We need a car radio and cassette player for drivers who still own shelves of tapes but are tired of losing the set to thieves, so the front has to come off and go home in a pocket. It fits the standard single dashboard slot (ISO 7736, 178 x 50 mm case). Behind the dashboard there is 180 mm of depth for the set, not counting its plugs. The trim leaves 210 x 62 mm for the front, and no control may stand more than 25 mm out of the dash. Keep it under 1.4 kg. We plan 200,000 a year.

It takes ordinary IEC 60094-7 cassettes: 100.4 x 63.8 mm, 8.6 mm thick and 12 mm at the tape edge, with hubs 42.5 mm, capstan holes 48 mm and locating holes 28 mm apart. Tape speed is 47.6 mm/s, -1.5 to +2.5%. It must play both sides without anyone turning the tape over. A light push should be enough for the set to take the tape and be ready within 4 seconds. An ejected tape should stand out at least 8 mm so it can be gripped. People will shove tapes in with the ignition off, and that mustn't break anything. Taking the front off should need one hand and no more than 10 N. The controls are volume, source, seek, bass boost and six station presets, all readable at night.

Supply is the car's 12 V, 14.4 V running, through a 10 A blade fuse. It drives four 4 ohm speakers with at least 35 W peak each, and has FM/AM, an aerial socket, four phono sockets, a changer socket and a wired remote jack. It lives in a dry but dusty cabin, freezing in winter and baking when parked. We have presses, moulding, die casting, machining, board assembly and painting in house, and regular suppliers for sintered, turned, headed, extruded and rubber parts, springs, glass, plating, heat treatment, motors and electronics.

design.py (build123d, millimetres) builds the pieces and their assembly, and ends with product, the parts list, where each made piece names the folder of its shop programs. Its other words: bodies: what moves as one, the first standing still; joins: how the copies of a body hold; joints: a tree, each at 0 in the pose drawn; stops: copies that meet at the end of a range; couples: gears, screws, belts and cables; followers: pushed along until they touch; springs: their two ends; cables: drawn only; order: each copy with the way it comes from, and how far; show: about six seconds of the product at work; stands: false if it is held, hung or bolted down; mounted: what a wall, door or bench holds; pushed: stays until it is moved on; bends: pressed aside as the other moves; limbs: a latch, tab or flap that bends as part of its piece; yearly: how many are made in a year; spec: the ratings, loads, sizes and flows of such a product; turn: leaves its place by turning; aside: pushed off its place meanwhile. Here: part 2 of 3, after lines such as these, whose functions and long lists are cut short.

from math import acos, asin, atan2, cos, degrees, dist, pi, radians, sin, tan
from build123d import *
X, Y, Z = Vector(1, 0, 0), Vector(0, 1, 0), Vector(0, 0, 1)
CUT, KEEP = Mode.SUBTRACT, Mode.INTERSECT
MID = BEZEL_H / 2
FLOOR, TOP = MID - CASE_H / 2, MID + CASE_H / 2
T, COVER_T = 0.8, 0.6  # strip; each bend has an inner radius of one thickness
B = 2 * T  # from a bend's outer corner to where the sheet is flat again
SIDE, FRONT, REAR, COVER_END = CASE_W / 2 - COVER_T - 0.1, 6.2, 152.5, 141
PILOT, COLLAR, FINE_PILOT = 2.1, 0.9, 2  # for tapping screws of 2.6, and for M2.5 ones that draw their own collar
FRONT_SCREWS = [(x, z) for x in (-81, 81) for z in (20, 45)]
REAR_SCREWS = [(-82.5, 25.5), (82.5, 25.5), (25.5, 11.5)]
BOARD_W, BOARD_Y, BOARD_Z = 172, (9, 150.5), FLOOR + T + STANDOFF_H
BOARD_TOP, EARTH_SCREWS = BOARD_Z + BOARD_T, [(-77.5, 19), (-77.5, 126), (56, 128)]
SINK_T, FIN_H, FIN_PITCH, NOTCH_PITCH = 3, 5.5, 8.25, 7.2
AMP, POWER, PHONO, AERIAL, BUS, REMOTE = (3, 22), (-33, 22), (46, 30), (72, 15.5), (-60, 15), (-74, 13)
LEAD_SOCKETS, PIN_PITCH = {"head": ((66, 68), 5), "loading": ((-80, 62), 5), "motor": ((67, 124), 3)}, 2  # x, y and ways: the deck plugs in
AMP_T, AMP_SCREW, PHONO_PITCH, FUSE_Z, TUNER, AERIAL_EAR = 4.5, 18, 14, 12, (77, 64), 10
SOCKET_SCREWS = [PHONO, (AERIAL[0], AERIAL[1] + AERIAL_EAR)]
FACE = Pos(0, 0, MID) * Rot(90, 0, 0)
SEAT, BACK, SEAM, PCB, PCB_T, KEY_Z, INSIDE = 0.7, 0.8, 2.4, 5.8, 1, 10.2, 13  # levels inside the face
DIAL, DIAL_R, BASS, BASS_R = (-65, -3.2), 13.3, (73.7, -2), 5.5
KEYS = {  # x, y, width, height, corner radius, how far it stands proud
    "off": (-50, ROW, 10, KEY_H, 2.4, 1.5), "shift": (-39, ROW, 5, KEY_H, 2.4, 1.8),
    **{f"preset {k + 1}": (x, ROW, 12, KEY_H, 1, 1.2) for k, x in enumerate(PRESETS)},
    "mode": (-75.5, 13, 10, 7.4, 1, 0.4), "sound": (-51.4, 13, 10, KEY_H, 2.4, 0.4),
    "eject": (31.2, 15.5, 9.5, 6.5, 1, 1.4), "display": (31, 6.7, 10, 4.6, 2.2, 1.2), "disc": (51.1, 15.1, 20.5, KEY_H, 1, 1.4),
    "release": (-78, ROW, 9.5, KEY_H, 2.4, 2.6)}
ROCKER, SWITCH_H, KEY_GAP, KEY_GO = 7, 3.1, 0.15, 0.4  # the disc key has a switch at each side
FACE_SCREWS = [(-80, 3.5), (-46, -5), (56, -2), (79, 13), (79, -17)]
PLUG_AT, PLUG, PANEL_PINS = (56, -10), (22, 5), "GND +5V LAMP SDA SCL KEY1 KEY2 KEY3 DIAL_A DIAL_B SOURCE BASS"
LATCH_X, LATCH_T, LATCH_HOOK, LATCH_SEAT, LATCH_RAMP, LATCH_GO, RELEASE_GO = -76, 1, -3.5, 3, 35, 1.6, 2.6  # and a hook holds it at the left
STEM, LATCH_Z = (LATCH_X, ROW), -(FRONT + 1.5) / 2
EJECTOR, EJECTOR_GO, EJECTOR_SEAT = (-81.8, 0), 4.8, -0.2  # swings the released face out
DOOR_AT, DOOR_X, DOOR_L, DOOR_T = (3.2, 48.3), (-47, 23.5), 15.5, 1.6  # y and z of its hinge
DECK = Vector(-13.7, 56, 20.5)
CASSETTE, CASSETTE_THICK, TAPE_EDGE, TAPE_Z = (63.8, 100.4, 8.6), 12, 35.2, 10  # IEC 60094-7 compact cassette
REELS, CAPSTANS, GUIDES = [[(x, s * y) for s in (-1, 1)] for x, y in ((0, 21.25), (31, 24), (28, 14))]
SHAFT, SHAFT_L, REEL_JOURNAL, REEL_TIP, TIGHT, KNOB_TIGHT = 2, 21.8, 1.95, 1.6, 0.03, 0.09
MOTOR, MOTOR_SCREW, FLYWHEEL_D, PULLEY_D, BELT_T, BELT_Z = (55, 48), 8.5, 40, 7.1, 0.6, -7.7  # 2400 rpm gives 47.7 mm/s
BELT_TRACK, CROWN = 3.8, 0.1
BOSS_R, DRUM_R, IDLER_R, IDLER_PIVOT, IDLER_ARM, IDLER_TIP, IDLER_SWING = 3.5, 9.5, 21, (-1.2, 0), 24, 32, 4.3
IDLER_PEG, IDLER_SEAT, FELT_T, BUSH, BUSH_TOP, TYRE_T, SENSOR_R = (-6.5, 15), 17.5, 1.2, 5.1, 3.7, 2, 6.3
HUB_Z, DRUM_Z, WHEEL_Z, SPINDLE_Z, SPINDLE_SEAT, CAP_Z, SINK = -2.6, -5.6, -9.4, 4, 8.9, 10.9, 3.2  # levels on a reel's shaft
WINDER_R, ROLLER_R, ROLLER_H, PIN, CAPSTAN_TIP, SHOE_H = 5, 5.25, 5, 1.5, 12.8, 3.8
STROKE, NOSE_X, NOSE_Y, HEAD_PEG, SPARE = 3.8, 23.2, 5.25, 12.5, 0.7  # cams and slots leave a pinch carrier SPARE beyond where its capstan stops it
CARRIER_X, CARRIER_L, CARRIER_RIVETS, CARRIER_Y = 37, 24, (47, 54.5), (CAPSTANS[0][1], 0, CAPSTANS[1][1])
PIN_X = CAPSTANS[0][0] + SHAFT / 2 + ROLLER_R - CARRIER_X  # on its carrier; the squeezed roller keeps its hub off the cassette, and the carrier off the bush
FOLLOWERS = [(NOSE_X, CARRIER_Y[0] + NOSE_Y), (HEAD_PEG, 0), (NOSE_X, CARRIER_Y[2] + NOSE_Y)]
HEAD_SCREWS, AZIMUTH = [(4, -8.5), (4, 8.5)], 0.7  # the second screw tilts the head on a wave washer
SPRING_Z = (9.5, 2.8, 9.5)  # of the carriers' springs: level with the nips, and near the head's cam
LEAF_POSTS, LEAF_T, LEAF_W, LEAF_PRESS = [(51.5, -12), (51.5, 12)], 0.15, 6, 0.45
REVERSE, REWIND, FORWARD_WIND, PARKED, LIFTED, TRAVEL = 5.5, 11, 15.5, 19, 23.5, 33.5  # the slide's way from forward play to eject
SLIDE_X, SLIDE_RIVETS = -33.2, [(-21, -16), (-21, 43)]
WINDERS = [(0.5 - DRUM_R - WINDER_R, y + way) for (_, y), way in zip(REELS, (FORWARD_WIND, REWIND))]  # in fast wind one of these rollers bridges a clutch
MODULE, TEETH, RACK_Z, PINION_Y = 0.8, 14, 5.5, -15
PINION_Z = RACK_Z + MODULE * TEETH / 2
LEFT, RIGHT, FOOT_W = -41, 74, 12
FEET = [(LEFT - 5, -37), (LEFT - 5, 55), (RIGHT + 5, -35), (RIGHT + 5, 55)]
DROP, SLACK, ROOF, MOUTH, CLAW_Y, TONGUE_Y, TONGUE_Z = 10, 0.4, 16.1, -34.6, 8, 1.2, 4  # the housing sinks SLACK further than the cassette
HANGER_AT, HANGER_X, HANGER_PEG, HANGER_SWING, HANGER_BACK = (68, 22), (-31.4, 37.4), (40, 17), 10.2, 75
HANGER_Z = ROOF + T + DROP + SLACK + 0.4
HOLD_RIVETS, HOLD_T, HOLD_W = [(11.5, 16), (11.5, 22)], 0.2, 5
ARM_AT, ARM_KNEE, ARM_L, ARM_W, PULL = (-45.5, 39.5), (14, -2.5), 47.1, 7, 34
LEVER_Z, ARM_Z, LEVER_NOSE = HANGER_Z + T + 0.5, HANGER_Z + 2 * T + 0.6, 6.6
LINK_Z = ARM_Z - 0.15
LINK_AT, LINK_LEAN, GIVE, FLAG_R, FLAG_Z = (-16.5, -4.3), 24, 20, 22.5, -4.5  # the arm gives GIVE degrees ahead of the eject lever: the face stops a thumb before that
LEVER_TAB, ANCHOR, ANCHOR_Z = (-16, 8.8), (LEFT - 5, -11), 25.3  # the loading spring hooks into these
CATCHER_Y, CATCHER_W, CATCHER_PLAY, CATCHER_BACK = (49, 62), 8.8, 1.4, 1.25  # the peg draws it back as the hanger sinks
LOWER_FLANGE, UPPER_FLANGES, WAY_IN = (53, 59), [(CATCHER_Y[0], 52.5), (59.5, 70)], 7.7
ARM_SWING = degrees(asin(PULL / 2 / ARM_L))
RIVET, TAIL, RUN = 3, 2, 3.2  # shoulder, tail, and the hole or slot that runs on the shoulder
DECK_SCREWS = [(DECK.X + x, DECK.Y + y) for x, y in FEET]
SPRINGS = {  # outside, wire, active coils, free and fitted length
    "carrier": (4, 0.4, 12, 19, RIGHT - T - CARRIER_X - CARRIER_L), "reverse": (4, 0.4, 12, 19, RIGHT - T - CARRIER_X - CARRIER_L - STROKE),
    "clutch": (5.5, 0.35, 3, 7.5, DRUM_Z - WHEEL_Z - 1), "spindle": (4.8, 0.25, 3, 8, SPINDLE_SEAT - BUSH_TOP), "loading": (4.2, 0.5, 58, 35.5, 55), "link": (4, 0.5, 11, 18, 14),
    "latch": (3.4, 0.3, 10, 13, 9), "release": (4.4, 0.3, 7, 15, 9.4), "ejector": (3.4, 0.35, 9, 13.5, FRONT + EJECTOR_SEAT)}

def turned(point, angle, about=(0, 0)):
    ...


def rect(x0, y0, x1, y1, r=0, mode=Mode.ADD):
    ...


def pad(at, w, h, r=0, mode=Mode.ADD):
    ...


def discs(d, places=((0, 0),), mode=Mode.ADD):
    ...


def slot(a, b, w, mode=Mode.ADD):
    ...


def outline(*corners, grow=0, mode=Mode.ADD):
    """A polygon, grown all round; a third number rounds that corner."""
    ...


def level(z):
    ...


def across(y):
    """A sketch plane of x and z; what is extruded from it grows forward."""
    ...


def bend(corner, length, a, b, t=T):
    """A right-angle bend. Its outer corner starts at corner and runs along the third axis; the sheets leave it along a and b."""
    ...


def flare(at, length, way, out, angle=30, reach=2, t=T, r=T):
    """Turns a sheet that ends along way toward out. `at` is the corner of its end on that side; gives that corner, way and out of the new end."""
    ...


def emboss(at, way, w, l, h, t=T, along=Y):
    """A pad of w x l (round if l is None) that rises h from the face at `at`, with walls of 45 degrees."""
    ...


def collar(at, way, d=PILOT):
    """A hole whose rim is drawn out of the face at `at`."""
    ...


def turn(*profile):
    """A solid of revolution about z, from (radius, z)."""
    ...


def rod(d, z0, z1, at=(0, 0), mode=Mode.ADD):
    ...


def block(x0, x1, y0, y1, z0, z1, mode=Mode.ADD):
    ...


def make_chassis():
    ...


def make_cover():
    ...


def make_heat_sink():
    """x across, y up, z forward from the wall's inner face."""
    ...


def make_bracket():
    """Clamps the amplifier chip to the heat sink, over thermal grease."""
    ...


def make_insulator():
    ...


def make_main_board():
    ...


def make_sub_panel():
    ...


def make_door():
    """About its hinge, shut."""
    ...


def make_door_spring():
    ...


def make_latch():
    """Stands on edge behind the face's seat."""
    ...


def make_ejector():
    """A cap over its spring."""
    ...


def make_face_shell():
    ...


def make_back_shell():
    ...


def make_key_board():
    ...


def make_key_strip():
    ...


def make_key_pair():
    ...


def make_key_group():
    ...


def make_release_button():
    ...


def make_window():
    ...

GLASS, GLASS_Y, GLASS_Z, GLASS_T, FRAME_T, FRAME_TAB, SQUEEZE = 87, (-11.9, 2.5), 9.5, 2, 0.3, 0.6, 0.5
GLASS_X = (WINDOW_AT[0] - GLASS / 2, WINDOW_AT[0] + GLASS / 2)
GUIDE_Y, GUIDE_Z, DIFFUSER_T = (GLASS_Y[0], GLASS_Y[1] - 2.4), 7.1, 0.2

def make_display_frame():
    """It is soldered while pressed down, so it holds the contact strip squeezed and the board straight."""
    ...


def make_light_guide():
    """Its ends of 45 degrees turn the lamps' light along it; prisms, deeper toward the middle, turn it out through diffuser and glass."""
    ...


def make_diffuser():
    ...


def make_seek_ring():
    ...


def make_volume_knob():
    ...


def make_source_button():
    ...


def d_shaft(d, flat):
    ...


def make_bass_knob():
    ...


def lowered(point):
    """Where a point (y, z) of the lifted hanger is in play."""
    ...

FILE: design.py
def make_deck_plate():
    (ear_y, ear_z), foot, front, rear = HANGER_AT, BOARD_TOP - DECK.Z, -47.5, 62.5
    ears, post = (HANGER_X[0] + 2 * T + 0.1, HANGER_X[1] - T - 0.1), LEVER_Z - 0.1
    with BuildPart() as p:
        with BuildSketch():
            outline((LEFT + B, front + B, 2), (55, front + B), (55, -41.5), (RIGHT - B, -41.5), (RIGHT - B, rear), (LEFT + B, rear))
            for x in ears:
                rect(x - B - 8, rear, x - B, ear_y + 3.5)
            discs(TAIL, SLIDE_RIVETS + GUIDES + LEAF_POSTS + [IDLER_PIVOT] + [(x, y) for x in CARRIER_RIVETS for y in CARRIER_Y], CUT)
            discs(2.2, [(MOTOR[0] + s * MOTOR_SCREW, MOTOR[1]) for s in (-1, 1)], CUT)
            discs(8.1, [MOTOR, (IDLER_PIVOT[0] + IDLER_ARM, 0)], CUT)
            discs(6.4, [(IDLER_PIVOT[0] + IDLER_PEG[0], IDLER_PEG[1])], CUT)
            slot(*[turned((IDLER_PIVOT[0] + IDLER_TIP, 0), s * (IDLER_SWING + 0.5), IDLER_PIVOT) for s in (-1, 1)], RUN + 0.3, CUT)
            slot((WINDERS[0][0], WINDERS[0][1] - TRAVEL), WINDERS[1], RUN + 0.4, CUT)
            for x, y in FOLLOWERS:  # these slots take the cams' side thrust
                slot((x - SPARE, y), (x + STROKE + 0.2, y), RUN, CUT)
        extrude(amount=-T)
        for at in REELS + CAPSTANS:
            collar((*at, -T), -Z, BUSH)
        emboss(((LEFT + RIGHT) / 2, 56.5, -T), -Z, 98, 1.6, 1.8)  # a rib and a flange stiffen it from foot to foot
        bend((-31, front, 0), 84, Y, -Z)
        with BuildSketch(across(front + T)):
            outline((-31, -B), (53, -B), (53, -6.5, 2), (-31, -6.5, 2))
        extrude(amount=T)
        y = ARM_AT[1]  # the left wall carries the loading motor, guides the housing's tongue, stops the eject lever and bears its pivot
        bend((LEFT, -29, -T), y + 7 + 29, X, Z)
        with BuildSketch(Plane.YZ.offset(LEFT)):
            outline((-29, T), (y + 7, T), (y + 7, post - B), (26, post - B), (26, ARM_Z + 0.6, 1), (17, ARM_Z + 0.6, 1), (17, post - B),
                    (ANCHOR[1] - T + B, post - B), (ANCHOR[1] - T + B, 18, 1), (-29, 18, 2))
            rect(TONGUE_Y - 0.1, TONGUE_Z - 0.3, TONGUE_Y + T + 0.1, post, mode=CUT)
            discs(4.1, [(PINION_Y, PINION_Z)], CUT)
            discs(1.8, [(PINION_Y + s * 4.5, PINION_Z) for s in (-1, 1)], CUT)
            discs(5, [lowered(HANGER_PEG)], CUT)
        extrude(amount=T)
        bend((LEFT + T, ANCHOR[1] - T, ANCHOR_Z - 2), 4, -X, Y)
        with BuildSketch(across(ANCHOR[1])):
            outline((LEFT - T, ANCHOR_Z - 2), (LEFT - T, ANCHOR_Z + 2), (ANCHOR[0] - 2, ANCHOR_Z + 2, 1), (ANCHOR[0] - 2, ANCHOR_Z - 2, 1))
            discs(1.4, [(ANCHOR[0], ANCHOR_Z)], CUT)
        extrude(amount=T)
        bend((LEFT + T, y - 7, post), 14, -X, -Z)
        with BuildSketch(level(post)):
            outline((LEFT - T, y - 7), (LEFT - T, y + 7), (ARM_AT[0] - 4, y + 7, 3), (ARM_AT[0] - 4, y - 7, 3))
            discs(TAIL, [ARM_AT], CUT)
        extrude(amount=-T)
        bend((RIGHT, -27.5, -T), 55, -X, Z)  # the carriers' springs bear here
        with BuildSketch(Plane.YZ.offset(RIGHT)):
            outline((-27.5, T), (27.5, T), (27.5, 12.5, 1), (18, 12.5, 1), (14, 6.5), (-14, 6.5), (-18, 12.5, 1), (-27.5, 12.5, 1))
        extrude(amount=-T)
        for x in ears:
            bend((x, ear_y - 3.5, -T), 7, -X, Z)
            with BuildSketch(Plane.YZ.offset(x)):
                outline((ear_y - 3.5, T), (ear_y + 3.5, T), (ear_y + 3.5, ear_z + 3.5, 2), (ear_y - 3.5, ear_z + 3.5, 2))
                discs(RUN, [HANGER_AT], CUT)
            extrude(amount=-T)
        for x, y in FEET:
            (edge, s), y0, y1 = (LEFT, -1) if x < 0 else (RIGHT, 1), y - FOOT_W / 2, y + FOOT_W / 2
            bend((edge, y0, 0), FOOT_W, -s * X, -Z)
            block(*sorted((edge, edge - s * T)), y0, y1, foot + B, -B)
            bend((edge - s * T, y0, foot), FOOT_W, s * X, Z)
            with BuildSketch(level(foot)):
                outline((edge + s * T, y0), (edge + s * T, y1), (x + s * 3.5, y1, 2), (x + s * 3.5, y0, 2))
            extrude(amount=T)
            collar((x, y, foot + T), Z)
    return p.part


def groove(*path):
    add(Face(Wire.make_polygon(path, close=False).offset_2d(RUN / 2)), mode=CUT)

def make_slide():
    """Drawn in forward play. Each cam is the path of its follower's centre as the slide moves forward."""
    r, low, high, tooth = RIVET / 2, NOSE_X - SPARE, NOSE_X + STROKE, pi * MODULE
    front, rear = FOLLOWERS[0][1], FOLLOWERS[2][1]
    pegs = [turned((IDLER_PIVOT[0] + IDLER_PEG[0], IDLER_PEG[1]), s * IDLER_SWING, IDLER_PIVOT) for s in (-1, 1, 0)]
    idle_a, idle_b, idle_off = [x + play for (x, _), play in zip(pegs, (0.05, -0.05, 0))]
    (low_y, low_z), (up_y, up_z) = lowered(HANGER_PEG), HANGER_PEG
    lug = ARM_AT[1] - (SLIDE_X - ARM_AT[0]) * tan(radians(ARM_SWING)) + LEVER_NOSE / cos(radians(ARM_SWING)) + TRAVEL
    with BuildPart() as p:
        with BuildSketch():
            outline((SLIDE_X + B, -20.5, 1), (high - r, -20.5), (high - r, 72, 2), (-15.5, 72, 2), (-15.5, lug + 5, 2), (-26.5, lug + 5, 2), (-26.5, 62, 1), (SLIDE_X + B, 62))
            slot((0, -25), (0, REELS[1][1] + TRAVEL + 0.5), BUSH + 1.3, CUT)
            discs(TAIL, WINDERS, CUT)
            for x, y in SLIDE_RIVETS:
                slot((x, y + 0.1), (x, y + TRAVEL - 0.1), RUN, CUT)
            outline((low, front - 4), (high + 2, front - 4), (high + 2, front + REVERSE + 2), (high, front + REVERSE + 2), (low, front + 0.2), grow=r, mode=CUT)
            outline((high, rear + 0.2), (high, rear + REWIND + 2), (low, rear + REVERSE + 0.2), (low, rear + REVERSE), grow=r, mode=CUT)
            back = HEAD_PEG + STROKE
            outline((HEAD_PEG, -0.5), (back + 0.5, -0.5), (back + 0.5, TRAVEL + 0.5), (back, TRAVEL + 0.5), (back, REWIND + 2), (HEAD_PEG, REVERSE + 0.4), grow=r, mode=CUT)
            path = [(idle_a, -1), (idle_a, 1), (idle_b, REVERSE - 1), (idle_b, REWIND + 0.6), (idle_a, FORWARD_WIND - 0.5), (idle_a, FORWARD_WIND + 1), (idle_off, PARKED), (idle_off, TRAVEL + 1)]
            heights = {x: y for x, (_, y) in zip((idle_a, idle_b, idle_off), pegs)}
            groove(*[(x, heights[x] + s) for x, s in path])  # without a cassette the idler stands free
        extrude(amount=T)
        bend((SLIDE_X, -19, 0), 81, X, Z)
        with BuildSketch(Plane.YZ.offset(SLIDE_X)):
            tips, top = RACK_Z + MODULE, ARM_Z + 0.4
            outline((-19, B), (lug + 5, B, 1), (lug + 5, top, 1), (lug, top, 0.5), (lug, up_z + 4, 2), (up_y + LIFTED - 2, up_z + 4, 3), (low_y + FORWARD_WIND - 1, low_z + 4, 3),
                    (low_y - 3.8, low_z + 4, 2), (low_y - 3.8, tips, 0.5), (-19, tips))
            # Each dwell is set over by its play: the hold-down leaf lifts the peg in the first, and the weight lowers it in the second
            groove((low_y - 0.2, low_z - 0.1), (low_y + FORWARD_WIND + 0.5, low_z - 0.1), (up_y + LIFTED - 0.2, up_z + 0.15), (up_y + TRAVEL + 0.3, up_z + 0.15))
            for k in range(-2, 15):
                y, root = PINION_Y + tooth * (k + 0.5), RACK_Z - 1.25 * MODULE
                wide, narrow = [tooth / 4 + 0.06 + (z - RACK_Z) * tan(radians(20)) for z in (tips + 0.1, root)]
                outline((y - wide, tips + 0.1), (y - narrow, root), (y + narrow, root), (y + wide, tips + 0.1), mode=CUT)
        extrude(amount=T)
    return p.part


def make_pinion():
    pitch = MODULE * TEETH / 2
    base, root, tip = pitch * cos(radians(20)), pitch - 1.25 * MODULE, pitch + MODULE

    def flank(r, side):
        involute = [tan(a) - a for a in (radians(20), acos(min(base / r, 1)))]
        return turned((r, 0), side * degrees((pi * MODULE / 4 - 0.04) / pitch + involute[0] - involute[1]))

    with BuildPart() as p:
        with BuildSketch() as tooth:
            with BuildLine():
                for side in (-1, 1):
                    ThreePointArc(*[flank(r, side) for r in (base, (base + tip) / 2, tip)])
                Polyline(flank(base, -1), flank(root - 0.2, -1), flank(root - 0.2, 1), flank(base, 1))
                Line(flank(tip, -1), flank(tip, 1))
            make_face()
        teeth = [tooth.sketch.rotate(Axis.Z, 360 / TEETH * k) for k in range(TEETH)]
        with BuildSketch():
            Circle(root)
            add(teeth)
        extrude(amount=3)
        with BuildSketch():
            d_shaft(3.05, 1.03)
        extrude(amount=3, mode=CUT)
    return p.part


def make_hanger():
    """Drawn lifted. Its plate ties the two sides together and is the catcher's track; the housing's claws lie between its front edge and two prongs."""
    (y, z), (x0, x1), back, top = HANGER_AT, HANGER_X, HANGER_BACK, HANGER_Z + T
    claw, root, side = ROOF + DROP + SLACK, CLAW_Y + 1.5, back - 2.5
    prong = [(side, z - 4, 3), (side, top - B), (root, top - B), (root, claw - 0.2), (CLAW_Y - 2.2, claw, 0.3), (CLAW_Y - 2.2, claw - 1.5, 0.5), (16, 24)]
    with BuildPart() as p:
        with BuildSketch(level(top)):
            rect(x0 + B, CLAW_Y, x1 - B, back - B)
            rect(-CATCHER_W / 2 - 0.2, CATCHER_Y[0] - PULL - 0.2, CATCHER_W / 2 + 0.2, CATCHER_Y[1] + WAY_IN + 0.2, 0.2, CUT)  # its front end stops the catcher
            rect(-CATCHER_W / 2 - 1.7, LOWER_FLANGE[0] + WAY_IN - 0.2, CATCHER_W / 2 + 1.7, LOWER_FLANGE[1] + WAY_IN + 0.2, 0.2, CUT)
            discs(TAIL, HOLD_RIVETS, CUT)
        extrude(amount=-T)
        bend((x0 + 11, back, top), x1 - x0 - 22, -Y, -Z)
        with BuildSketch(across(back)):
            outline((x0 + 11, top - B), (x1 - 11, top - B), (x1 - 11, top - 6, 1), (x0 + 11, top - 6, 1))
        extrude(amount=T)
        peg_y, peg_z = HANGER_PEG
        for x, s, belly in ((x0, 1, [(24, 24), (peg_y - 3, peg_z - 3.5, 3), (peg_y + 4, peg_z - 3.5, 3), (54, z - 4)]), (x1, -1, [(54, 24), (y - 4, z - 4, 3)])):
            bend((x, root, top), side - root, s * X, -Z)
            with BuildSketch(Plane.YZ.offset(x)):
                outline(*prong, *belly)
                discs(TAIL, [HANGER_AT, HANGER_PEG] if s > 0 else [HANGER_AT], CUT)
            extrude(amount=s * T)
    return p.part


def make_hold_down():
    """Riveted under the hanger, and drawn lifted, where it clears the cassette. In play it bends 2 and presses the cassette on its four seats with 1.7 N."""
    (x, _), t = HOLD_RIVETS[0], HOLD_T
    with BuildPart() as p:
        with BuildSketch(level(HANGER_Z)):
            outline((x - HOLD_W / 2, 3), (x + HOLD_W / 2, 3), (x + HOLD_W / 2, 25, 1), (x - HOLD_W / 2, 25, 1))
            discs(RIVET + 0.1, HOLD_RIVETS, CUT)
        extrude(amount=-t)
        end, way, down = flare((x - HOLD_W / 2, 3, HANGER_Z - t), HOLD_W, -Y, -Z, 25, 6.15, t, 6 * t)
        flare(end - down * t, HOLD_W, way, -down, 50, 2.5, t, 6 * t)
    return p.part


def make_housing():
    """Drawn lowered. Flared edges lead the cassette in under the roof, between the walls and onto the lips."""
    left, right, top = TAPE_EDGE - CASSETTE[0] - 0.3 - T, TAPE_EDGE + 0.3 + T, ROOF + T
    thin, thick = [TAPE_Z - size / 2 - SLACK - T for size in (CASSETTE[2], CASSETTE_THICK)]
    with BuildPart() as p:
        with BuildSketch(level(ROOF)):
            rect(left + B, MOUTH, right - B, 50)
            rect(HANGER_X[0] - 0.5, CLAW_Y - 0.8, HANGER_X[1] + 0.5, CLAW_Y + 0.8, 0.4)  # claws, and shoulders between the hanger's sides
            rect(HANGER_X[0] + 1.4, CLAW_Y - 0.8, HANGER_X[1] - 1.4, 12, 0.4)
            outline((-2.6, -15, 1), (15, -15, 2), (15, 28, 2), (6.8, 28, 1), (6.8, 51), (-6.8, 51), (-6.8, 13, 1), (-2.6, 13, 1), mode=CUT)  # for catcher and leaf
        extrude(amount=T)
        flare((24, MOUTH, top), 9.5, -Y, Z)
        for x, s, y0, y1, lip in ((left, 1, MOUTH, TONGUE_Y + T - B, thin), (left, 1, 20, 50, thin), (right, -1, MOUTH, -30, thick), (right, -1, 39, 48, thin)):
            bend((x, y0, top), y1 - y0, s * X, -Z)
            block(*sorted((x, x + s * T)), y0, y1, lip + B, top - B)
            bend((x, y0, lip), y1 - y0, s * X, Z)
            with BuildSketch(level(lip)):
                outline((x + s * B, y0), (x + s * 5.5, y0), (x + s * 5.5, y1, 1), (x + s * B, y1))
            extrude(amount=T)
            flare((min(x + s * 2.5, x + s * 5.5), y0, lip), 3, -Y, -Z)
            flare((x, y0, 7), 5, -Y, -s * X)
        add(Solid.make_cylinder(2, T, Plane((left, *lowered(HANGER_PEG)), z_dir=X)), mode=CUT)  # lets the staking punch through
        bend((left + T, TONGUE_Y + T, 7), 5, -X, -Y)  # the tongue guides it beside the claws
        with BuildSketch(across(TONGUE_Y + T)):
            rect(LEFT, 7, left - T, 12)
            rect(LEFT - 2, TONGUE_Z, LEFT + 2.2, TONGUE_Z + 9.5, 0.8)
        extrude(amount=T)
    return p.part


CATCHER_Z = HANGER_Z - 1.1

def make_catcher():
    """Drawn lifted. Its leg pushes the cassette out, and the bump of its tongue draws it in by the rear hub. The cassette sinks further than it, and so comes free."""
    hub, shell, peg = REELS[1][1], TAPE_Z + DROP + CASSETTE[2] / 2, ARM_AT[1] + PULL / 2 + RIVET / 2
    (y0, y1), w, top, leg = CATCHER_Y, CATCHER_W / 2, HANGER_Z + T + 1, CASSETTE[1] / 2 + 0.6
    with BuildPart() as p:
        block(-w, w, y0, y1, CATCHER_Z, top)
        block(-w - 1.5, w + 1.5, *LOWER_FLANGE, CATCHER_Z, HANGER_Z - 0.1)
        for flange in UPPER_FLANGES:
            block(-w - 2.8, w + 2.8, *flange, HANGER_Z + T + 0.1, top)
        block(-3.4, 3.4, peg - RIVET - CATCHER_PLAY, peg, CATCHER_Z, top, CUT)
        with BuildSketch(level(CATCHER_Z)):
            rect(-3, leg - 0.1, 3, leg + 2.2)
        extrude(amount=-6, taper=1)
        with BuildSketch(Plane.YZ):
            outline((leg + 1, shell + 0.5), (leg + 1, CATCHER_Z), (hub - 1, CATCHER_Z), (hub - 1, shell + 0.5), (hub + 3, shell - 1.8), (hub + 4, shell - 1.8), (hub + 5.25, shell + 0.5))
        extrude(amount=1.8, both=True)
    return p.part


def link(along, aside=0):
    """A place by the link spring, from its seat on the arm; the spring lies along that seat's way."""
    return turned((LINK_AT[0] + aside, LINK_AT[1] - along), LINK_LEAN, LINK_AT)


def make_pull_arm():
    """The foot of its leg hangs over a sensor, which so sees the first push on a cassette. Its knee clears the slide's lug."""
    w, foot = ARM_W / 2, FLAG_Z - ARM_Z
    with BuildPart() as p:
        with BuildSketch():
            slot((0, 0), ARM_KNEE, ARM_W)
            slot(ARM_KNEE, (ARM_L, 0), ARM_W)
            rect(B - FLAG_R, -w, 0, w)
            outline(link(-3, -2.4), (*link(0, -2.4), 0.4), link(0, 2.4), link(-3, 2.4))  # the link spring's seat and spigot
            slot(link(-2), link(1.5), 2)
            discs(RUN, mode=CUT)
            discs(TAIL, [(ARM_L, 0)], CUT)
        extrude(amount=T)
        bend((-FLAG_R, -w, T), ARM_W, X, -Z)
        block(-FLAG_R, T - FLAG_R, -w, w, foot + B, -T)
        bend((-FLAG_R, -w, foot), ARM_W, X, Z)
        block(B - FLAG_R, 7.5 - FLAG_R, -w, w, foot, foot + T)
    return p.part


def make_eject_lever():
    """The slide's lug pushes its nose, and the loading spring pulls its tab. The link spring lies in its fork and holds the arm's leg against the rear prong."""
    w, seat, front, (tab, rear) = ARM_W / 2, SPRINGS["link"][4], -22.5, LEVER_TAB
    stop = [turned((x, -w), GIVE) for x in (1.1 - FLAG_R, -1.4 - FLAG_R)]
    heel = 1.5 + (LEFT - ARM_AT[0] - 1.5 + (front + 1.5) * sin(radians(ARM_SWING))) / cos(radians(ARM_SWING))  # meets the deck's wall when the cassette is home
    with BuildPart() as p:
        with BuildSketch():
            outline((18.5, 1, 2), (18.5, LEVER_NOSE, 1), (0, LEVER_NOSE), (-8, rear - T), (-FLAG_R - 1.5, rear - T, 2), (-FLAG_R - 1.5, w), (-10, w, 1), (-10, -12, 2),
                    (*link(seat, 2.8), 0.6), link(seat, -2.4), *stop, (stop[0][0], front, 3), (heel, front, 1.5), (heel, -w - 2, 2), (3, -w))
            slot(link(seat - 4), link(seat + 2), 2)
            discs(RUN, mode=CUT)
        extrude(amount=T)
        bend((tab - 2.5, rear + T, T), 5, -Y, -Z)
        with BuildSketch(across(rear + T)):
            outline((tab - 2.5, -T), (tab + 2.5, -T), (tab + 2.5, ANCHOR_Z - LEVER_Z - 2, 1), (tab - 2.5, ANCHOR_Z - LEVER_Z - 2, 1))
            discs(1.4, [(tab, ANCHOR_Z - LEVER_Z)], CUT)
        extrude(amount=T)
    return p.part


def make_idler_arm():
    """Hangs on a rivet at each end. Its wings keep it flat under the plate, and the wheel flat under it."""
    with BuildPart() as p:
        with BuildSketch():
            slot((0, 0), (IDLER_TIP, 0), 8)
            slot((0, 0), IDLER_PEG, 5.4)
            slot((14, -13), (14, 13), 5.4)
            discs(RIVET + 0.1, mode=CUT)
            discs(TAIL, [(IDLER_ARM, 0), (IDLER_TIP, 0), IDLER_PEG], CUT)
        extrude(amount=T)
    return p.part


SKIRT_H = 1.8

def carrier(spring_z, pin_x=0):
    """A shoe that slides on two rivets and on skirts, with a spigot for its spring."""
    a, b = (CARRIER_RIVETS[0] - CARRIER_X - STROKE - 0.2, 0), (CARRIER_RIVETS[1] - CARRIER_X + SPARE, 0)
    with BuildPart() as p:
        with BuildSketch():
            rect(pin_x - 2 * PIN, -4.3, CARRIER_L, 4.3, 1)
        extrude(amount=SHOE_H)
        with BuildSketch():
            rect(5, -6.5, CARRIER_L - 1, 6.5, 1)
        extrude(amount=SKIRT_H)
        for w, z in ((RUN, 0), (5.4, 0.9)):
            with BuildSketch(level(z)):
                slot(a, b, w)
            extrude(amount=SHOE_H, mode=CUT)
        block(CARRIER_L - 1, CARRIER_L + 7, -1, 1, spring_z - 1, spring_z + 1)
    return p.part


def make_carrier_leaf():
    """Flat when free. Two posts draw it down between the carriers, which it so presses on the plate: 2.8 N on the head, 1.1 N on each roller."""
    with BuildPart() as p:
        with BuildSketch():
            pad((LEAF_POSTS[0][0], 0), LEAF_W, 44, 1)
            discs(RUN, LEAF_POSTS, CUT)
        extrude(amount=LEAF_T)
    return p.part


def make_pinch_carrier():
    """The roller's pin is pressed in, two diameters from the nearest edge."""
    with BuildPart() as p:
        add(carrier(SPRING_Z[0], PIN_X))
        with BuildSketch(level(SHOE_H)):
            rect(CARRIER_L - 2.8, -2.8, CARRIER_L, 2.8)
        extrude(amount=SPRING_Z[0] + 2.2 - SHOE_H, taper=0.7)
        with BuildSketch():
            slot((NOSE_X - CARRIER_X, NOSE_Y), (3, NOSE_Y), RIVET)
        extrude(amount=2.5)
        rod(RIVET, 0.1 - T, 0, (NOSE_X - CARRIER_X, NOSE_Y))
        rod(PIN - TIGHT, 0, SHOE_H, (PIN_X, 0), CUT)
    return p.part


def make_head_carrier():
    peg = (HEAD_PEG - CARRIER_X, 0)
    with BuildPart() as p:
        add(carrier(SPRING_Z[1]))
        with BuildSketch(level(0.9)):
            slot(peg, (-2, 0), 5)
        extrude(amount=2)
        rod(RIVET, 0.1 - T, 0.9, peg)
        with BuildSketch():
            for x, y in HEAD_SCREWS:
                rect(x - 2.2, y * 0.45, x + 2.2, y)
        extrude(amount=2.5)
        for at, top in zip(HEAD_SCREWS, (5.7, 5.7 - AZIMUTH)):
            with Locations(at):
                add(turn((0, 0), (2.3, 0), (2.3, SKIRT_H), (2.2, top), (0, top)))
            rod(1.6, 0, 6, at, CUT)
    return p.part


def belt_track(d):
    return [(d / 2 - CROWN, -BELT_TRACK / 2), (d / 2, 0), (d / 2 - CROWN, BELT_TRACK / 2)]


BORE, FLYWHEEL_BORE = (SHAFT - TIGHT) / 2, SHAFT / 2 - 0.01  # acetal and zinc, pressed on a shaft


def make_flywheel():
    """Its belt track is turned in the chucking that drills its bore."""
    r, h, boss = FLYWHEEL_D / 2, BELT_TRACK / 2, HUB_Z - BELT_Z
    return turn((FLYWHEEL_BORE, 0.2 - h), (FLYWHEEL_BORE + 0.2, -h), *belt_track(FLYWHEEL_D), (r - 4, h), (r - 4.2, 0, 0.8), (BOSS_R + 0.05, 0, 0.8), (BOSS_R - 0.03, boss), (FLYWHEEL_BORE, boss))


def make_pulley():
    h = BELT_TRACK / 2
    return turn((BORE, -h), *belt_track(PULLEY_D), (BORE + 0.2, h), (BORE, h - 0.2))


def make_bush():
    """Oil-filled. Pressed up against its collar on a mandrel 0.03 over the capstan, onto which the fit closes its bore. It reaches to just under the cassette."""
    bore, r, end, flange = SHAFT / 2 + 0.025, BUSH / 2 + 0.03, HUB_Z + 0.1, -T - COLLAR
    return turn((bore, end), (r + 0.5, end), (r + 0.5, flange), (r, flange), (r, BUSH_TOP - 0.2), (r - 0.2, BUSH_TOP - 0.2), (r - 0.4, BUSH_TOP), (bore, BUSH_TOP))


def make_washer():
    """Holds a capstan up, and fits inside the cassette's hole."""
    return turn((BORE, 0), (1.9, 0), (1.9, 3), (BORE, 3))


REEL_SHAFT = [(0, 12), (REEL_TIP / 2, 12), (REEL_TIP / 2, BUSH_TOP + 0.1), (REEL_JOURNAL / 2, BUSH_TOP + 0.1), (REEL_JOURNAL / 2, HUB_Z), (SHAFT / 2, HUB_Z),
              (SHAFT / 2, WHEEL_Z), (2, WHEEL_Z), (2, WHEEL_Z - 0.7), (0, WHEEL_Z - 0.7)]


def make_reel_shaft():
    """Knurled under wheel, clutch hub and cap, which are pressed home against its head and its shoulder. Its journal has 0.08 of play in the bush."""
    return turn(*REEL_SHAFT)


def make_spindle():
    """Slides on the cap's square stem: it sinks if the hub's teeth land on its splines, and rises as it turns. Its spring rubs on the bush, for 3 g cm of back tension."""
    with BuildPart() as p:
        add(turn((2.8, SPINDLE_Z), (3.8, SPINDLE_Z), (3.7, CAP_Z), (0, CAP_Z), (0, SPINDLE_SEAT), (2.73, SPINDLE_SEAT)))
        with BuildSketch(level(SPINDLE_SEAT)):
            RectangleRounded(3.45, 3.45, 0.6)
        extrude(amount=CAP_Z - SPINDLE_SEAT, mode=CUT)
        for k in range(3):  # pointed splines for the hub's six teeth
            with BuildSketch(Plane.YZ.rotated((0, 0, 120 * k)).offset(3.2)):
                outline((-0.65, SPINDLE_Z), (0.65, SPINDLE_Z), (0.55, 9), (0, TAPE_Z), (-0.55, 9))
            extrude(amount=1.55)
    return p.part


def make_spindle_cap():
    bore = (REEL_TIP - TIGHT) / 2
    with BuildPart() as p:
        add(turn((0, CAP_Z), (3.7, CAP_Z), (3.6, CAP_Z + 0.6), (1.6, CAP_Z + 2.2), (0, CAP_Z + 2.2)))
        with BuildSketch(level(CAP_Z)):
            RectangleRounded(3.25, 3.25, 0.7)
        extrude(amount=BUSH_TOP + 0.1 - CAP_Z, taper=0.6)
        rod(2 * bore, BUSH_TOP, CAP_Z + 2.2, mode=CUT)
    return p.part


def make_reel_wheel():
    """Turns with the reel: it seats the clutch spring, takes the fast wind's roller, and has windows that the reel sensor counts."""
    with BuildPart() as p:
        add(turn((BORE, 0), (DRUM_R, 0), (DRUM_R, 3), (DRUM_R - 1.2, 3), (DRUM_R - 1.2, 1), (2, 1), (2, 3), (BORE, 3)))
        for k in range(4):
            rod(3, 0, 1, turned((SENSOR_R, 0), 90 * k), CUT)
    return p.part


def make_clutch_hub():
    end = WHEEL_Z + 3 - HUB_Z
    return turn((BORE, 0), (7.5, 0), (7.5, -1), (2, -1), (2, end), (BORE, end))


def make_felt():
    return turn((3, 0), (7.5, 0), (7.5, FELT_T), (3, FELT_T))


def make_drum():
    return turn((2.12, 0), (DRUM_R, 0), (DRUM_R, 3), (DRUM_R - 1.2, 3), (DRUM_R - 1.2, 1), (2.12, 1))


def make_idler():
    bore, seat = RIVET / 2 + 0.06, IDLER_SEAT
    return turn((bore, 0), (seat, 0), (seat, TYRE_T), (seat + 1, TYRE_T), (seat + 1, 2.8), (seat - 1.2, 2.8), (seat - 1.2, 1.8), (3.5, 1.8), (3.5, 2.8), (bore, 2.8))


def make_tyre():
    """Of 40 Shore, it is the idler's spring: while a tape runs the cam presses it 0.6 to 0.8 into drum and flywheel boss, of which play takes up to 0.3, for about 2 N on each."""
    return turn((IDLER_SEAT - 0.5, 0), (IDLER_R, 0), (IDLER_R, TYRE_T), (IDLER_SEAT - 0.5, TYRE_T))


STUDS = {  # the shoulder's length, and the head's
    "rivet": (1, 0.6), "arm_rivet": (1.9, 0.6), "idler_rivet": (3, 0.6), "leaf_rivet": (HOLD_T, 0.6), "leaf_post": (SHOE_H - LEAF_PRESS + LEAF_T, 0.6), "winder_stud": (7.8, 0.6),
    "seat_rivet": (1, TAPE_Z - CASSETTE[2] / 2 - 1), "peg": (3.5, 0), "long_peg": (5, 0)}
TAIL_HEAD = [(TAIL / 2, 0), (TAIL / 2, -T), (1.5, -T), (1.5, -T - 0.5, 0.3), (0, -T - 0.5)]  # as staked
GUIDE_PIN = [(0, 8.5), (0.6, 8.5), (1.9, 6.2), (1.9, TAPE_Z - CASSETTE_THICK / 2), (2.3, TAPE_Z - CASSETTE_THICK / 2), (2.3, 0)]
ROLLER_TOP = TAPE_Z + ROLLER_H / 2
ROLLER_PIN = [(0, ROLLER_TOP + 0.7), (1.3, ROLLER_TOP + 0.7, 0.2), (1.3, ROLLER_TOP + 0.1), (PIN / 2, ROLLER_TOP + 0.1), (PIN / 2, 0.5), (PIN / 2 - 0.2, 0.2), (0, 0.2)]


def stud_profile(name):
    length, head = STUDS[name]
    top = [(0, length + head), (2.5, length + head, 0.2), (2.5, length), (RIVET / 2, length)] if head else [(0, length), (RIVET / 2, length, 0.3)]
    return top + [(RIVET / 2, 0)]


def make_stud(name):
    return turn(*stud_profile(name), *TAIL_HEAD)


def make_guide_pin():
    return turn(*GUIDE_PIN, *TAIL_HEAD)


def make_roller_pin():
    return turn(*ROLLER_PIN)


def make_spring(name):
    outer, wire, _, _, length = SPRINGS[name]
    return turn((outer / 2 - wire, 0), (outer / 2, 0), (outer / 2, length), (outer / 2 - wire, length))


# Bought parts, by their outsides
def make_belt():
    """It wraps the pulley and the front flywheel, and drives the rear one with its back. Drawn as fitted, stretched by a tenth."""
    with BuildPart() as p:
        with BuildSketch():
            for grow, mode in ((BELT_T, Mode.ADD), (0, CUT)):
                wheels = [(CAPSTANS[0], FLYWHEEL_D / 2 + grow), (MOTOR, PULLEY_D / 2 + grow), (CAPSTANS[1], -FLYWHEEL_D / 2 - BELT_T + grow)]
                runs = []
                for (a, ra), (b, rb) in zip(wheels, wheels[1:] + wheels[:1]):
                    angle = atan2(b[1] - a[1], b[0] - a[0]) - asin((rb - ra) / dist(a, b))
                    runs.append([Vector(c[0] + r * sin(angle), c[1] - r * cos(angle)) for c, r in ((a, ra), (b, rb))])
                with BuildLine():
                    for (start, end), (following, _) in zip(runs, runs[1:] + runs[:1]):
                        Line(start, end)
                        TangentArc(end, following, tangent=end - start)
                make_face(mode=mode)
        extrude(amount=1.5, both=True)
    return p.part


def unit(*solids, hollow=()):
    """A bought part from boxes (x0, x1, y0, y1, z0, z1) and rods along z (d, z0, z1, at)."""
    with BuildPart() as p:
        for sizes, mode in [(s, Mode.ADD) for s in solids] + [(s, CUT) for s in hollow]:
            (block if len(sizes) == 6 else rod)(*sizes, mode=mode)
    return p.part


def make_head():
    with BuildPart() as p:
        with BuildSketch(level(TAPE_Z - 3.5)):
            outline((-4.8, -5.7, 3), (6.5, -5.7), (6.5, 5.7), (-4.8, 5.7, 3))
        extrude(amount=7)
        with BuildSketch(level(TAPE_Z - 3.5)):
            slot(*HEAD_SCREWS, 5)
            discs(2.2, HEAD_SCREWS, CUT)
        extrude(amount=-0.8)
    return p.part


def make_rotor(r0, r1, top):
    """A turning sleeve of the dial's switch, with a keyway."""
    return unit((2 * r1 + KNOB_TIGHT, 8.3, top), (2 * r0 + 2, 6.5, 8.3), hollow=[(2 * r0, 0, 20), (r1 - 0.85, r1 + 1, -0.8, 0.8, 8.3, 20)])


def make_d_rod(d, z0, z1, flat_from):
    return unit((d, z0, z1), hollow=[(-d, d, 1, d, flat_from, z1)])


def make_screw(d, length, tapping=True):
    head, high = (1.9 * d, 0.83 * d) if tapping else (2 * d, 0.8 * d)
    point = [(d / 2, 0.8 * d - length), (0.1 * d, -length)] if tapping else [(d / 2, 0.12 * d - length), (0.38 * d, -length)]
    with BuildPart() as p:
        add(turn((0, high), (head / 2, high, 0.4 * d), (head / 2, 0), (d / 2, 0), *point, (0, -length)))
        for w, h in ((0.5 * d, 0.1 * d), (0.1 * d, 0.5 * d)):
            block(-w, w, -h, h, high / 2, high, CUT)
    return p.part


def lead_socket(ways):
    return unit((-2.25, 2.25, -ways - 1, ways + 1, 0, 6), hollow=[(-1.7, 1.7, -ways - 0.45, ways + 0.45, 1.5, 6)])


def lead_plug(ways):
    return unit((-1.7, 1.7, -ways - 0.45, ways + 0.45, 1.5, 8))


def rear_socket(at, *solids, hollow=()):
    """Stands on the main board; x across, y up from its axis, z forward from the heat sink."""
    return Pos(at[0], REAR, at[1]) * Rot(90, 0, 0) * unit(*solids, hollow=hollow)


if __name__ == "__main__":
    deck = Pos(DECK)
    facing = {"up": Rot(), "down": Rot(180, 0, 0), "left": Rot(0, -90, 0), "right": Rot(0, 90, 0), "front": Rot(90, 0, 0), "rear": Rot(-90, 0, 0)}

    def on(x, y, z=0, way="up"):
        return deck * Pos(x, y, z) * facing[way]

    def face(at, z=0):
        return FACE * Pos(*at, z)

    idler_arm = on(*IDLER_PIVOT, -0.1 - 2 * T) * Rot(0, 0, -IDLER_SWING)
    idler = idler_arm * Pos(IDLER_ARM, 0)
    hanger = on(0, *HANGER_AT) * Rot(HANGER_SWING, 0, 0) * Pos(0, -HANGER_AT[0], -HANGER_AT[1])
    pull_arm = on(*ARM_AT, ARM_Z) * Rot(0, 0, ARM_SWING)
    carriers = [on(CARRIER_X + back, y) for back, y in zip((0, 0, STROKE), CARRIER_Y)]
    gear_motor = on(LEFT, PINION_Y, PINION_Z, "right") * Rot(0, 0, 90)
    rivet, peg, shaft = make_stud("rivet"), make_stud("peg"), turn((0, 0), (SHAFT / 2, 0, 0.3), (SHAFT / 2, SHAFT_L, 0.3), (0, SHAFT_L))
    bush, washer, flywheel, spindle, hub, felt, drum = make_bush(), make_washer(), make_flywheel(), make_spindle(), make_clutch_hub(), make_felt(), make_drum()
    pinch, roller, roller_pin = make_pinch_carrier(), unit((2 * ROLLER_R, ROLLER_TOP - ROLLER_H, ROLLER_TOP), (3.2, SHOE_H + 0.1, TAPE_Z), hollow=[(PIN + 0.07, 0, 14)]), make_roller_pin()
    phonos = [(i * PHONO_PITCH / 2, k * PHONO_PITCH / 2) for i in (-1, 1) for k in (-1, 1)]
    plug_x, plug_z = PLUG_AT[0], MID + PLUG_AT[1]
    sockets = [(Pos(*at, BOARD_TOP), ways) for at, ways in LEAD_SOCKETS.values()]
    tab = Vector(ARM_AT) + turned(LEVER_TAB, ARM_SWING)
    pull = (Vector(ANCHOR) - tab).normalized()
    assembly = Compound(children=[
        Location() * make_chassis(),  # Chassis-1
        Location() * make_cover(),  # Top cover-1
        Pos(0, REAR, 0) * facing["front"] * make_heat_sink(),  # Heat sink-1
        Pos(AMP[0], REAR - AMP_T, AMP[1]) * facing["front"] * make_bracket(),  # Amplifier bracket-1
        Pos(0, 0, FLOOR + T) * make_insulator(),  # Insulating sheet-1
        Pos(0, 0, BOARD_Z) * make_main_board(),  # Main board-1
        rear_socket(AMP, (-14.6, 14.6, -8, 7.7, 0, AMP_T), (-12.5, 12.5, BOARD_TOP - AMP[1], -8, 4, 10)),  # Amplifier chip-1
        rear_socket(POWER, (-14, 14, BOARD_TOP - POWER[1], 6.5, -4, 14), hollow=[(-12.5, 12.5, -5, 5, -4, 6), (-9.6, 9.6, FUSE_Z - POWER[1] - 2.6, FUSE_Z - POWER[1] + 2.6, -4, 6)]),  # Power socket-1
        rear_socket((POWER[0], FUSE_Z), (-9.6, 9.6, -2.62, 2.62, -6.5, 6)),  # Fuse-1
        rear_socket(PHONO, (-14, 14, BOARD_TOP - PHONO[1], 14, 0, 10), *[(8.3, -8, 1, at) for at in phonos], hollow=[(PILOT, 0, 9)] + [(3.2, -8, 6, at) for at in phonos]),  # Phono sockets-1
        rear_socket(AERIAL, (12, -4, 14), (-5, 5, BOARD_TOP - AERIAL[1], 0, 3, 14), (-3, 3, 0, AERIAL_EAR + 3, 0, 8), hollow=[(9.5, -4, 12), (PILOT, 0, 8, (0, AERIAL_EAR))]),  # Aerial socket-1

        rear_socket(BUS, (-7, 7, BOARD_TOP - BUS[1], 6.5, 0.2, 13), (10.4, -3, 1), hollow=[(9, -3, 4)]),  # Bus socket-1
        rear_socket(REMOTE, (-4, 4, BOARD_TOP - REMOTE[1], 4, 0.2, 14), (6, -3, 1), hollow=[(3.6, -3, 12)]),  # Remote jack-1
        Pos(*TUNER, BOARD_TOP) * unit((-6, 6, -37, 37, 0, 32), hollow=[(-5.5, 5.5, -36.5, 36.5, 0, 1)] + [(4.5, 30, 32, (-2.5, 34 + 9 * k - TUNER[1])) for k in range(4)]),  # Tuner-1
        Pos(plug_x, 0, plug_z) * unit((-12, 12, -BACK, 14, -2.5, 2.5), (-12, 12, 9.5, 14, BOARD_TOP - plug_z, 0)),  # Panel socket-1
        *[place * lead_socket(ways) for place, ways in sockets[:2]],  # Deck socket
        *[place * lead_plug(ways) for place, ways in sockets[:2]],  # Deck plug
        sockets[2][0] * lead_socket(sockets[2][1]),  # Motor socket-1
        sockets[2][0] * lead_plug(sockets[2][1]),  # Motor plug-1
        *[Pos(*at, BOARD_TOP) * make_screw(2.5, 5, False) for at in EARTH_SCREWS],  # Board screw
        *[Pos(*at, BOARD_Z - T) * facing["down"] * make_screw(2.6, 8) for at in DECK_SCREWS],  # Deck screw
        *[Pos(x, FRONT - 2, z) * facing["front"] * make_screw(2.6, 6) for x, z in FRONT_SCREWS],  # Panel screw
        *[Pos(x, REAR + SINK_T, z) * facing["rear"] * make_screw(2.6, 8) for x, z in REAR_SCREWS],  # Sink screw
        *[Pos(AMP[0] + s * AMP_SCREW, REAR + SINK_T, AMP[1]) * facing["rear"] * make_screw(2.6, 12) for s in (-1, 1)],  # Amplifier screw
        *[Pos(x, REAR + SINK_T, z) * facing["rear"] * make_screw(2.6, 10) for x, z in SOCKET_SCREWS],  # Socket screw
        FACE * make_sub_panel(),  # Sub panel-1
        Pos(0, *DOOR_AT) * facing["front"] * make_door(),  # Door-1
        Plane((DOOR_X[0] + 0.4, *DOOR_AT), Y, X).location * make_door_spring(),  # Door spring-1
        FACE * Plane.YZ.offset(LATCH_X).location * make_latch(),  # Latch-1
        Pos(LATCH_X, -LATCH_Z, MID + LATCH_SEAT) * make_spring("latch"),  # Latch spring-1
        face(EJECTOR) * make_ejector(),  # Face ejector-1
        face(EJECTOR, -FRONT) * make_spring("ejector"),  # Ejector spring-1
        FACE * make_face_shell(),  # Face shell-1
        FACE * make_back_shell(),  # Back shell-1
        face((0, 0), PCB - PCB_T) * make_key_board(),  # Key board-1
        FACE * make_key_strip(),  # Key strip-1
        FACE * make_key_pair(),  # Key pair-1
        FACE * make_key_group(),  # Key group-1
        FACE * make_release_button(),  # Release button-1
        face(STEM, SEAM) * make_spring("release"),  # Release spring-1
        FACE * make_window(),  # Window-1
        FACE * make_display_frame(),  # Display frame-1
        FACE * make_light_guide(),  # Light guide-1
        face((0, 0), GLASS_Z - DIFFUSER_T) * make_diffuser(),  # Diffuser-1

        FACE * unit((*GLASS_X, *GLASS_Y, GLASS_Z, GLASS_Z + GLASS_T)),  # Display-1
        FACE * unit((*GLASS_X, GLASS_Y[1] - 2.2, GLASS_Y[1] - 0.2, PCB, GLASS_Z + SQUEEZE)),  # Contact strip-1
        face(PLUG_AT) * unit((-PLUG[0] / 2, PLUG[0] / 2, -PLUG[1] / 2, PLUG[1] / 2, BACK, PCB - PCB_T)),  # Panel plug-1
        face(DIAL) * (unit((23, PCB, 8.2), hollow=[(20.1, 6.4, 9)]) + unit((17.9, PCB, 8.2), hollow=[(11.1, 6.4, 9)]) + unit((8.9, PCB, 8.2), hollow=[(3.1, 7, 9)])),  # Dial switch-1
        face(DIAL) * make_rotor(9, 10.5, 11.4),  # Seek rotor-1
        face(DIAL) * make_rotor(4.5, 6.5, 13.4),  # Volume rotor-1
        face(DIAL) * unit((3, 7.5, 13)),  # Source plunger-1
        face(DIAL) * make_seek_ring(),  # Seek ring-1
        face(DIAL) * make_volume_knob(),  # Volume knob-1
        face(DIAL) * make_source_button(),  # Source button-1
        face(BASS) * unit((-5, 5, -5, 5, PCB, 10), hollow=[(4.06, 6.5, 10)]),  # Bass switch-1
        face(BASS) * make_d_rod(4, 6.6, 15.4, 10.5),  # Bass shaft-1
        face(BASS) * make_bass_knob(),  # Bass knob-1
        *[face(at, 2.7) * facing["down"] * make_screw(2, 8) for at in FACE_SCREWS],  # Face screw
        deck * make_deck_plate(),  # Deck plate-1
        deck * make_slide(),  # Loading slide-1
        hanger * make_hanger(),  # Hanger-1
        hanger * make_hold_down(),  # Hold-down leaf-1
        *[hanger * Pos(*at, HANGER_Z) * facing["down"] * make_stud("leaf_rivet") for at in HOLD_RIVETS],  # Leaf rivet
        deck * make_housing(),  # Cassette housing-1
        hanger * Pos(0, CATCHER_BACK) * make_catcher(),  # Catcher-1
        pull_arm * make_pull_arm(),  # Pull-in arm-1
        pull_arm * Pos(0, 0, LEVER_Z - ARM_Z) * make_eject_lever(),  # Eject lever-1
        pull_arm * Pos(*LINK_AT, LINK_Z - ARM_Z) * Rot(0, 0, LINK_LEAN) * facing["front"] * make_spring("link"),  # Link spring-1
        on(*ARM_AT, LEVER_Z - 0.1) * make_stud("arm_rivet"),  # Arm rivet-1
        pull_arm * Pos(ARM_L, 0) * facing["down"] * make_stud("long_peg"),  # Catcher peg-1
        deck * Plane(tab + pull * 0.2 + Z * ANCHOR_Z, z_dir=pull).location * make_spring("loading"),  # Loading spring-1
        gear_motor * unit((-6, 6, -5, 5, -31, 0), (4, 0, 0.7), hollow=[(3.06, -6, 1), (1.6, -2.5, 0, (-4.5, 0)), (1.6, -2.5, 0, (4.5, 0))]),  # Loading motor-1
        gear_motor * make_d_rod(3, -5.9, 10, 2),  # Loading shaft-1
        gear_motor * Pos(0, 0, SLIDE_X - LEFT - 1.3) * make_pinion(),  # Pinion-1
        *[gear_motor * Pos(s * 4.5, 0, T) * make_screw(1.6, 2.5, False) for s in (-1, 1)],  # Gear motor screw
        *[on(*at) * make_stud("seat_rivet") for at in SLIDE_RIVETS],  # Seat rivet
        *[on(x, y) * rivet for y in CARRIER_Y for x in CARRIER_RIVETS],  # Rivet
        on(*IDLER_PIVOT, -T, "down") * rivet,  # Rivet-7
        idler_arm * Pos(IDLER_TIP, 0, T) * rivet,  # Rivet-8
        on(HANGER_X[0] + T, *HANGER_AT, "right") * rivet,  # Rivet-9
        on(HANGER_X[1] - T, *HANGER_AT, "left") * rivet,  # Rivet-10
        on(HANGER_X[0], *lowered(HANGER_PEG), "left") * peg,  # Peg-1
        idler_arm * Pos(*IDLER_PEG, T) * peg,  # Peg-2
        *[on(*at) * make_guide_pin() for at in GUIDES],  # Guide pin
        *[on(*at) * bush for at in CAPSTANS + REELS],  # Bush
        *[on(*at, CAPSTAN_TIP - SHAFT_L) * shaft for at in CAPSTANS],  # Capstan
        *[on(*at, BELT_Z) * flywheel for at in CAPSTANS],  # Flywheel
        *[on(*at) * make_reel_shaft() for at in REELS],  # Reel shaft
        *[on(*at, BUSH_TOP + 0.1) * washer for at in CAPSTANS],  # Washer
        *[on(*at) * spindle for at in REELS],  # Spindle
        *[on(*at) * make_spindle_cap() for at in REELS],  # Spindle cap
        *[on(*at, BUSH_TOP) * make_spring("spindle") for at in REELS],  # Spindle spring
        *[on(*at, HUB_Z) * hub for at in REELS],  # Clutch hub
        *[on(*at, DRUM_Z + 1) * felt for at in REELS],  # Felt
        *[on(*at, DRUM_Z) * drum for at in REELS],  # Clutch drum
        *[on(*at, WHEEL_Z + 1) * make_spring("clutch") for at in REELS],  # Clutch spring
        *[on(*at, WHEEL_Z) * make_reel_wheel() for at in REELS],  # Reel wheel
        *[on(*at, 0, "down") * make_stud("winder_stud") for at in WINDERS],  # Winder stud
        *[on(*at) * unit((2 * WINDER_R, -7.7, -3.7), (5, -3.7, -1), hollow=[(RIVET + 0.06, -8, 0)]) for at in WINDERS],  # Winder roller
        idler_arm * make_idler_arm(),  # Idler arm-1
        idler * facing["down"] * make_stud("idler_rivet"),  # Idler rivet-1
        idler * Pos(0, 0, -2.9) * make_idler(),  # Idler-1
        idler * Pos(0, 0, -2.9) * make_tyre(),  # Idler tyre-1
        on(*MOTOR) * unit((30, 0, 24), (8, -1.5, 0), hollow=[(2.06, -2, 10), *[(2, 0, 3, (s * MOTOR_SCREW, 0)) for s in (-1, 1)]]),  # Capstan motor-1
        on(*MOTOR) * unit((SHAFT, BELT_Z - BELT_TRACK / 2, 9.9)),  # Motor shaft-1
        on(*MOTOR, BELT_Z) * make_pulley(),  # Pulley-1
        *[on(MOTOR[0] + s * MOTOR_SCREW, MOTOR[1], -T, "down") * make_screw(2, 3, False) for s in (-1, 1)],  # Motor screw
        on(0, 0, BELT_Z) * make_belt(),  # Belt-1
        *[place * pinch for place in carriers[::2]],  # Pinch carrier
        *[place * Pos(PIN_X, 0) * roller for place in carriers[::2]],  # Pinch roller
        *[place * Pos(PIN_X, 0) * roller_pin for place in carriers[::2]],  # Roller pin
        carriers[1] * make_head_carrier(),  # Head carrier-1
        carriers[1] * make_head(),  # Head-1
        carriers[1] * Pos(*HEAD_SCREWS[1], 5.7 - AZIMUTH) * unit((5, 0, 0.5), hollow=[(2.2, 0, 0.5)]),  # Azimuth washer-1
        *[carriers[1] * Pos(*at, TAPE_Z - 3.5) * make_screw(2, 6) for at in HEAD_SCREWS],  # Head screw
        *[place * Pos(CARRIER_L, 0, z) * facing["right"] * make_spring("carrier") for place, z in zip(carriers[:2], SPRING_Z)],  # Carrier spring
        carriers[2] * Pos(CARRIER_L, 0, SPRING_Z[2]) * facing["right"] * make_spring("reverse"),  # Reverse spring-1
        on(0, 0, SHOE_H - LEAF_PRESS) * make_carrier_leaf(),  # Carrier leaf-1
        *[on(*at) * make_stud("leaf_post") for at in LEAF_POSTS],  # Leaf post
    ])


def names(piece, *numbers):
    return [f"{piece}-{n}" for n in numbers]


def made(material, finish, *pieces, **more):
    return {name: {"folder": name.lower().replace(" ", "_").replace("-", "_"), "material": material, "finish": finish, **more} for name in pieces}


def bought(what, finish, *pieces, **more):
    return {name: {"bought": what, "finish": finish, **more} for name in pieces}


def in_deck(x, y, z=0):
    return DECK + Vector(x, y, z)


def in_face(x, y, z):
    return [x, -z, MID + y]


def joint(name, kind, on, at, axis, span=None, **more):
    return {"name": name, "type": kind, "on": on, "moves": name, "at": at, "axis": axis, **({"range": span} if span else {}), **more}


def put(way, travel, *copies, **more):
    return {"put": list(copies), "from": way, "travel": travel, **more}


def each(way, travel, *copies):
    return [put(way, travel, copy) for copy in copies]


def tapped(d, pitch, depth, *places):
    return [{"male": False, "d": d, "pitch": pitch, "from": [x, 0, 0], "to": [x, 0, depth]} for x in places]


def key_limb(name, piece, root, box):
    lever = KEYS[name][0] - root[0]
    return {"name": name + " key", "of": piece, "box": [[*box[:2], PCB + SWITCH_H], [*box[2:], 19]], "at": in_face(*root, KEY_Z + 0.5), "axis": Z,
            "range": sorted([0, round(degrees(KEY_GO / lever), 1)]) if lever else [-3, 3]}


def leads(body, start, step, way, socket, *colours):
    """Wires side by side, from a unit over the deck's walls and down to its plug."""
    (x, y), ways = LEAD_SOCKETS[socket]
    pins = [y + PIN_PITCH * (k - (ways - 1) / 2) for k in range(ways)]
    return [{"d": 1.1, "finish": colour + " plastic", "through": [[body, start + step * k, way], *[["frame", [x, pins[k], z], -Z] for z in (DECK.Z + 7, BOARD_TOP + 8)]]} for k, colour in enumerate(colours)]


TURNS = degrees(TRAVEL / (MODULE * TEETH / 2))
